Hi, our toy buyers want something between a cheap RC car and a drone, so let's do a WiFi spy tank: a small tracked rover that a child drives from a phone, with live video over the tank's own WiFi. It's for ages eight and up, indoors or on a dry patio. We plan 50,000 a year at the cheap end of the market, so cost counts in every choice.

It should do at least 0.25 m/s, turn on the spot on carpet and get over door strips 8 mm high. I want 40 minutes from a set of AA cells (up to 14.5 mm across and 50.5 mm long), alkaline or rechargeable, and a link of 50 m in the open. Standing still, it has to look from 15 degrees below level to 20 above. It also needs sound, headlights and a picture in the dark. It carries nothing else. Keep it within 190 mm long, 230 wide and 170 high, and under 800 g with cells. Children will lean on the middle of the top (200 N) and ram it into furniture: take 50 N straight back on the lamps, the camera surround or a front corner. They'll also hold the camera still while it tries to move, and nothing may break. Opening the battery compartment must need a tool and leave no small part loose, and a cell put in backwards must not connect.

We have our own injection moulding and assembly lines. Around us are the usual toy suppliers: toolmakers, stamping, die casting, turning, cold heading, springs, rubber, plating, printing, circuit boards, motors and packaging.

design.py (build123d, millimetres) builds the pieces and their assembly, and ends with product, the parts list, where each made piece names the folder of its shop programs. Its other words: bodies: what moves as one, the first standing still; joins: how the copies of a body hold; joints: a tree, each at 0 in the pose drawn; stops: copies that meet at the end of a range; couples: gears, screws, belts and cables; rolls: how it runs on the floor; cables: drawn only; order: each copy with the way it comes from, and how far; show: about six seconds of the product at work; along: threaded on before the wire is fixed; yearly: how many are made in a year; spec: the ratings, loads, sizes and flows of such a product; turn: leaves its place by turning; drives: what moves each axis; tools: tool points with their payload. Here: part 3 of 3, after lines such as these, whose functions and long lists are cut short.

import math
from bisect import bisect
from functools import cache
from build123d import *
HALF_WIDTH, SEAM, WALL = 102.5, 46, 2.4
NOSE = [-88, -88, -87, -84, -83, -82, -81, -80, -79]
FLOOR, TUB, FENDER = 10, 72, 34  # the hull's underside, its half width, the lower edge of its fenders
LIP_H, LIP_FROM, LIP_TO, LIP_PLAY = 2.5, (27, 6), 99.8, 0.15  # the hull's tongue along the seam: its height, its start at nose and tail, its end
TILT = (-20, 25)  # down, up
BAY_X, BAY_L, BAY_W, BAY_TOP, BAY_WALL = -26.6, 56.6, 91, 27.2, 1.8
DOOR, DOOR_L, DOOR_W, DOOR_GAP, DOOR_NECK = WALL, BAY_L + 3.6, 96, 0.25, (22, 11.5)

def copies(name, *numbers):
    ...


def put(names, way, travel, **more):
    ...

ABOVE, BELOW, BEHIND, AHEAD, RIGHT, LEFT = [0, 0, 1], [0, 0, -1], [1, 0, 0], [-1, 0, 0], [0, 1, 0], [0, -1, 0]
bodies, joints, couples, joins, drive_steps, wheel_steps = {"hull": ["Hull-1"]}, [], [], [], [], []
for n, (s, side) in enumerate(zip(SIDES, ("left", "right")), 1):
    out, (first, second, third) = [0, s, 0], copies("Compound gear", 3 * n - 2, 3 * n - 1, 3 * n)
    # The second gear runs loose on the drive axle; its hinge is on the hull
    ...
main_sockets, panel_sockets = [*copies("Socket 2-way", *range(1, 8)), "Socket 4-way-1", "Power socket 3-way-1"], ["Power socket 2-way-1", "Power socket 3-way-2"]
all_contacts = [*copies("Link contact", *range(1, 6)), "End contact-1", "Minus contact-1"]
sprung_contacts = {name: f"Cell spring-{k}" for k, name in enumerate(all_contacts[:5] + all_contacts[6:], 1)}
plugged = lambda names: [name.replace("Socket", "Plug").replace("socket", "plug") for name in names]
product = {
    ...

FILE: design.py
    "rolls": {"along": AHEAD, "wheels": [["left drive", "Drive wheel-1"], ["right drive", "Drive wheel-2"], ["left idler", "Idler wheel-1"], ["right idler", "Idler wheel-2"]]},
    "order": [
        {"put": ["Hull-1"]}, put("Door insert-1", ABOVE, 10), put("End contact-1", BELOW, 26),
        *(step for name, spring in sprung_contacts.items() for step in (
            {"group": name.lower(), "steps": [{"put": [name]}, put(spring, BEHIND if name in all_contacts[:5:2] else AHEAD, 5)]}, put(f"@{name.lower()}", BELOW, 26))),
        {"group": "microphone", "steps": [{"put": ["Microphone boot-1"]}, put("Microphone-1", ABOVE, 6)]}, put("@microphone", ABOVE, 45),
        *drive_steps,
        {"group": "switches", "steps": [{"put": ["Switch board-1"]}, put(["Power switch-1", "Power switch lever-1"], BELOW, 6), put(["Reset switch-1", "Reset button-1"], BELOW, 6), put(panel_sockets, ABOVE, 6)]},
        put("@switches", ABOVE, 50), put(copies("Board screw", 5, 6), ABOVE, 8), put(plugged(panel_sockets), ABOVE, 10),
        {"group": "head", "steps": [{"put": ["Head front-1"]}, put("Night lamp-1", BEHIND, 20), put("Camera module-1", BEHIND, 16), put("Head back-1", BEHIND, 10), put(copies("Head screw", 1, 2), BEHIND, 16)]},
        {"group": "camera", "steps": [
            {"put": ["Camera socket-1"]}, put("@head", BEHIND, 20), put("Camera bracket-1", BEHIND, 16), put(copies("Flange screw", 1, 2, 3, 4), BEHIND, 35),
            put(["Tilt motor-1", "Tilt motor shaft-1"], LEFT, 60), put(copies("Tilt motor screw", 1, 2), RIGHT, 12), put("Tilt pinion-1", RIGHT, 10), put("Tilt gear-1", RIGHT, 10),
            put("Clutch spring-1", RIGHT, 7), put("Clutch washer-1", RIGHT, 5), put("Clutch screw-1", RIGHT, 10)]},
        put("@camera", ABOVE, 35), put(copies("Foot screw", 1, 2), ABOVE, 35),
        {"group": "board", "steps": [{"put": ["Main board-1"]}, put([*main_sockets, "Radio module-1"], ABOVE, 6)]},
        put("@board", ABOVE, 45), put(copies("Board screw", 1, 2, 3, 4), ABOVE, 8),
        *(step for n in (1, 2) for step in ({"group": f"pod {n}", "steps": [{"put": [f"Pod-{n}"]}, put(f"Head lamp-{n}", BEHIND, 14)]}, put(f"@pod {n}", ABOVE, 25))),
        put([*(name for name in plugged(main_sockets) if name != "Plug 4-way-1"), "Camera plug-1"], ABOVE, 10),
        *wheel_steps,
        {"group": "top", "steps": [
            {"put": ["Shell-1"]}, put("Teardrop-1", BELOW, 52), put(copies("Teardrop screw", 1, 2), BELOW, 42), put(copies("Status lamp", 1, 2), BELOW, 45), put("Antenna-1", ABOVE, 36),
            put("Antenna nut-1", BELOW, 22), put("Nozzle-1", BEHIND, 12), put("Nozzle screw-1", AHEAD, 10)]},
        put(["Plug 4-way-1", "Antenna plug-1"], ABOVE, 10),  # the shell is held upright on the hull's tail meanwhile
        put("@top", ABOVE, 50), put(copies("Shell screw", *range(1, 7)), BELOW, 56), put(copies("Cell", *range(1, 7)), BELOW, 20),
        {"put": ["Battery door-1"], "turn": {"at": [BAY_X, 0.1 - DOOR_W / 2, FLOOR], "axis": AHEAD, "angle": 25}, "path": [[0, 7.3, -3.4], [0, 0, -10]]}, put("Door screw-1", BELOW, 12)],
    "show": [{"light": True, "seconds": 0.3}, {"move": {"roll": 220}, "seconds": 1.5}, {"move": {"tilt": TILT[1]}, "seconds": 0.9}, {"move": {"tilt": TILT[0]}, "seconds": 1.5},
             {"move": {"roll": 0, "tilt": 0}, "seconds": 1.8}],
    "spec": {"size": [166, 205, 152], "grams": 650, "volts": 9, "watts": 4, "run_hours": 0.67,  # the mass is an estimate, with cells
             "loads": [{"on": "Shell-1", "newtons": 200, "way": BELOW}, {"on": "Pod-1", "newtons": 50, "way": BEHIND}, {"on": "Camera socket-1", "newtons": 50, "way": BEHIND},
                       {"on": "Hull-1", "newtons": 50, "way": BEHIND, "at": [NOSE[-1], LIP_TO, (FENDER + SEAM) / 2]}]},  # a hand leaning on it, knocks
}
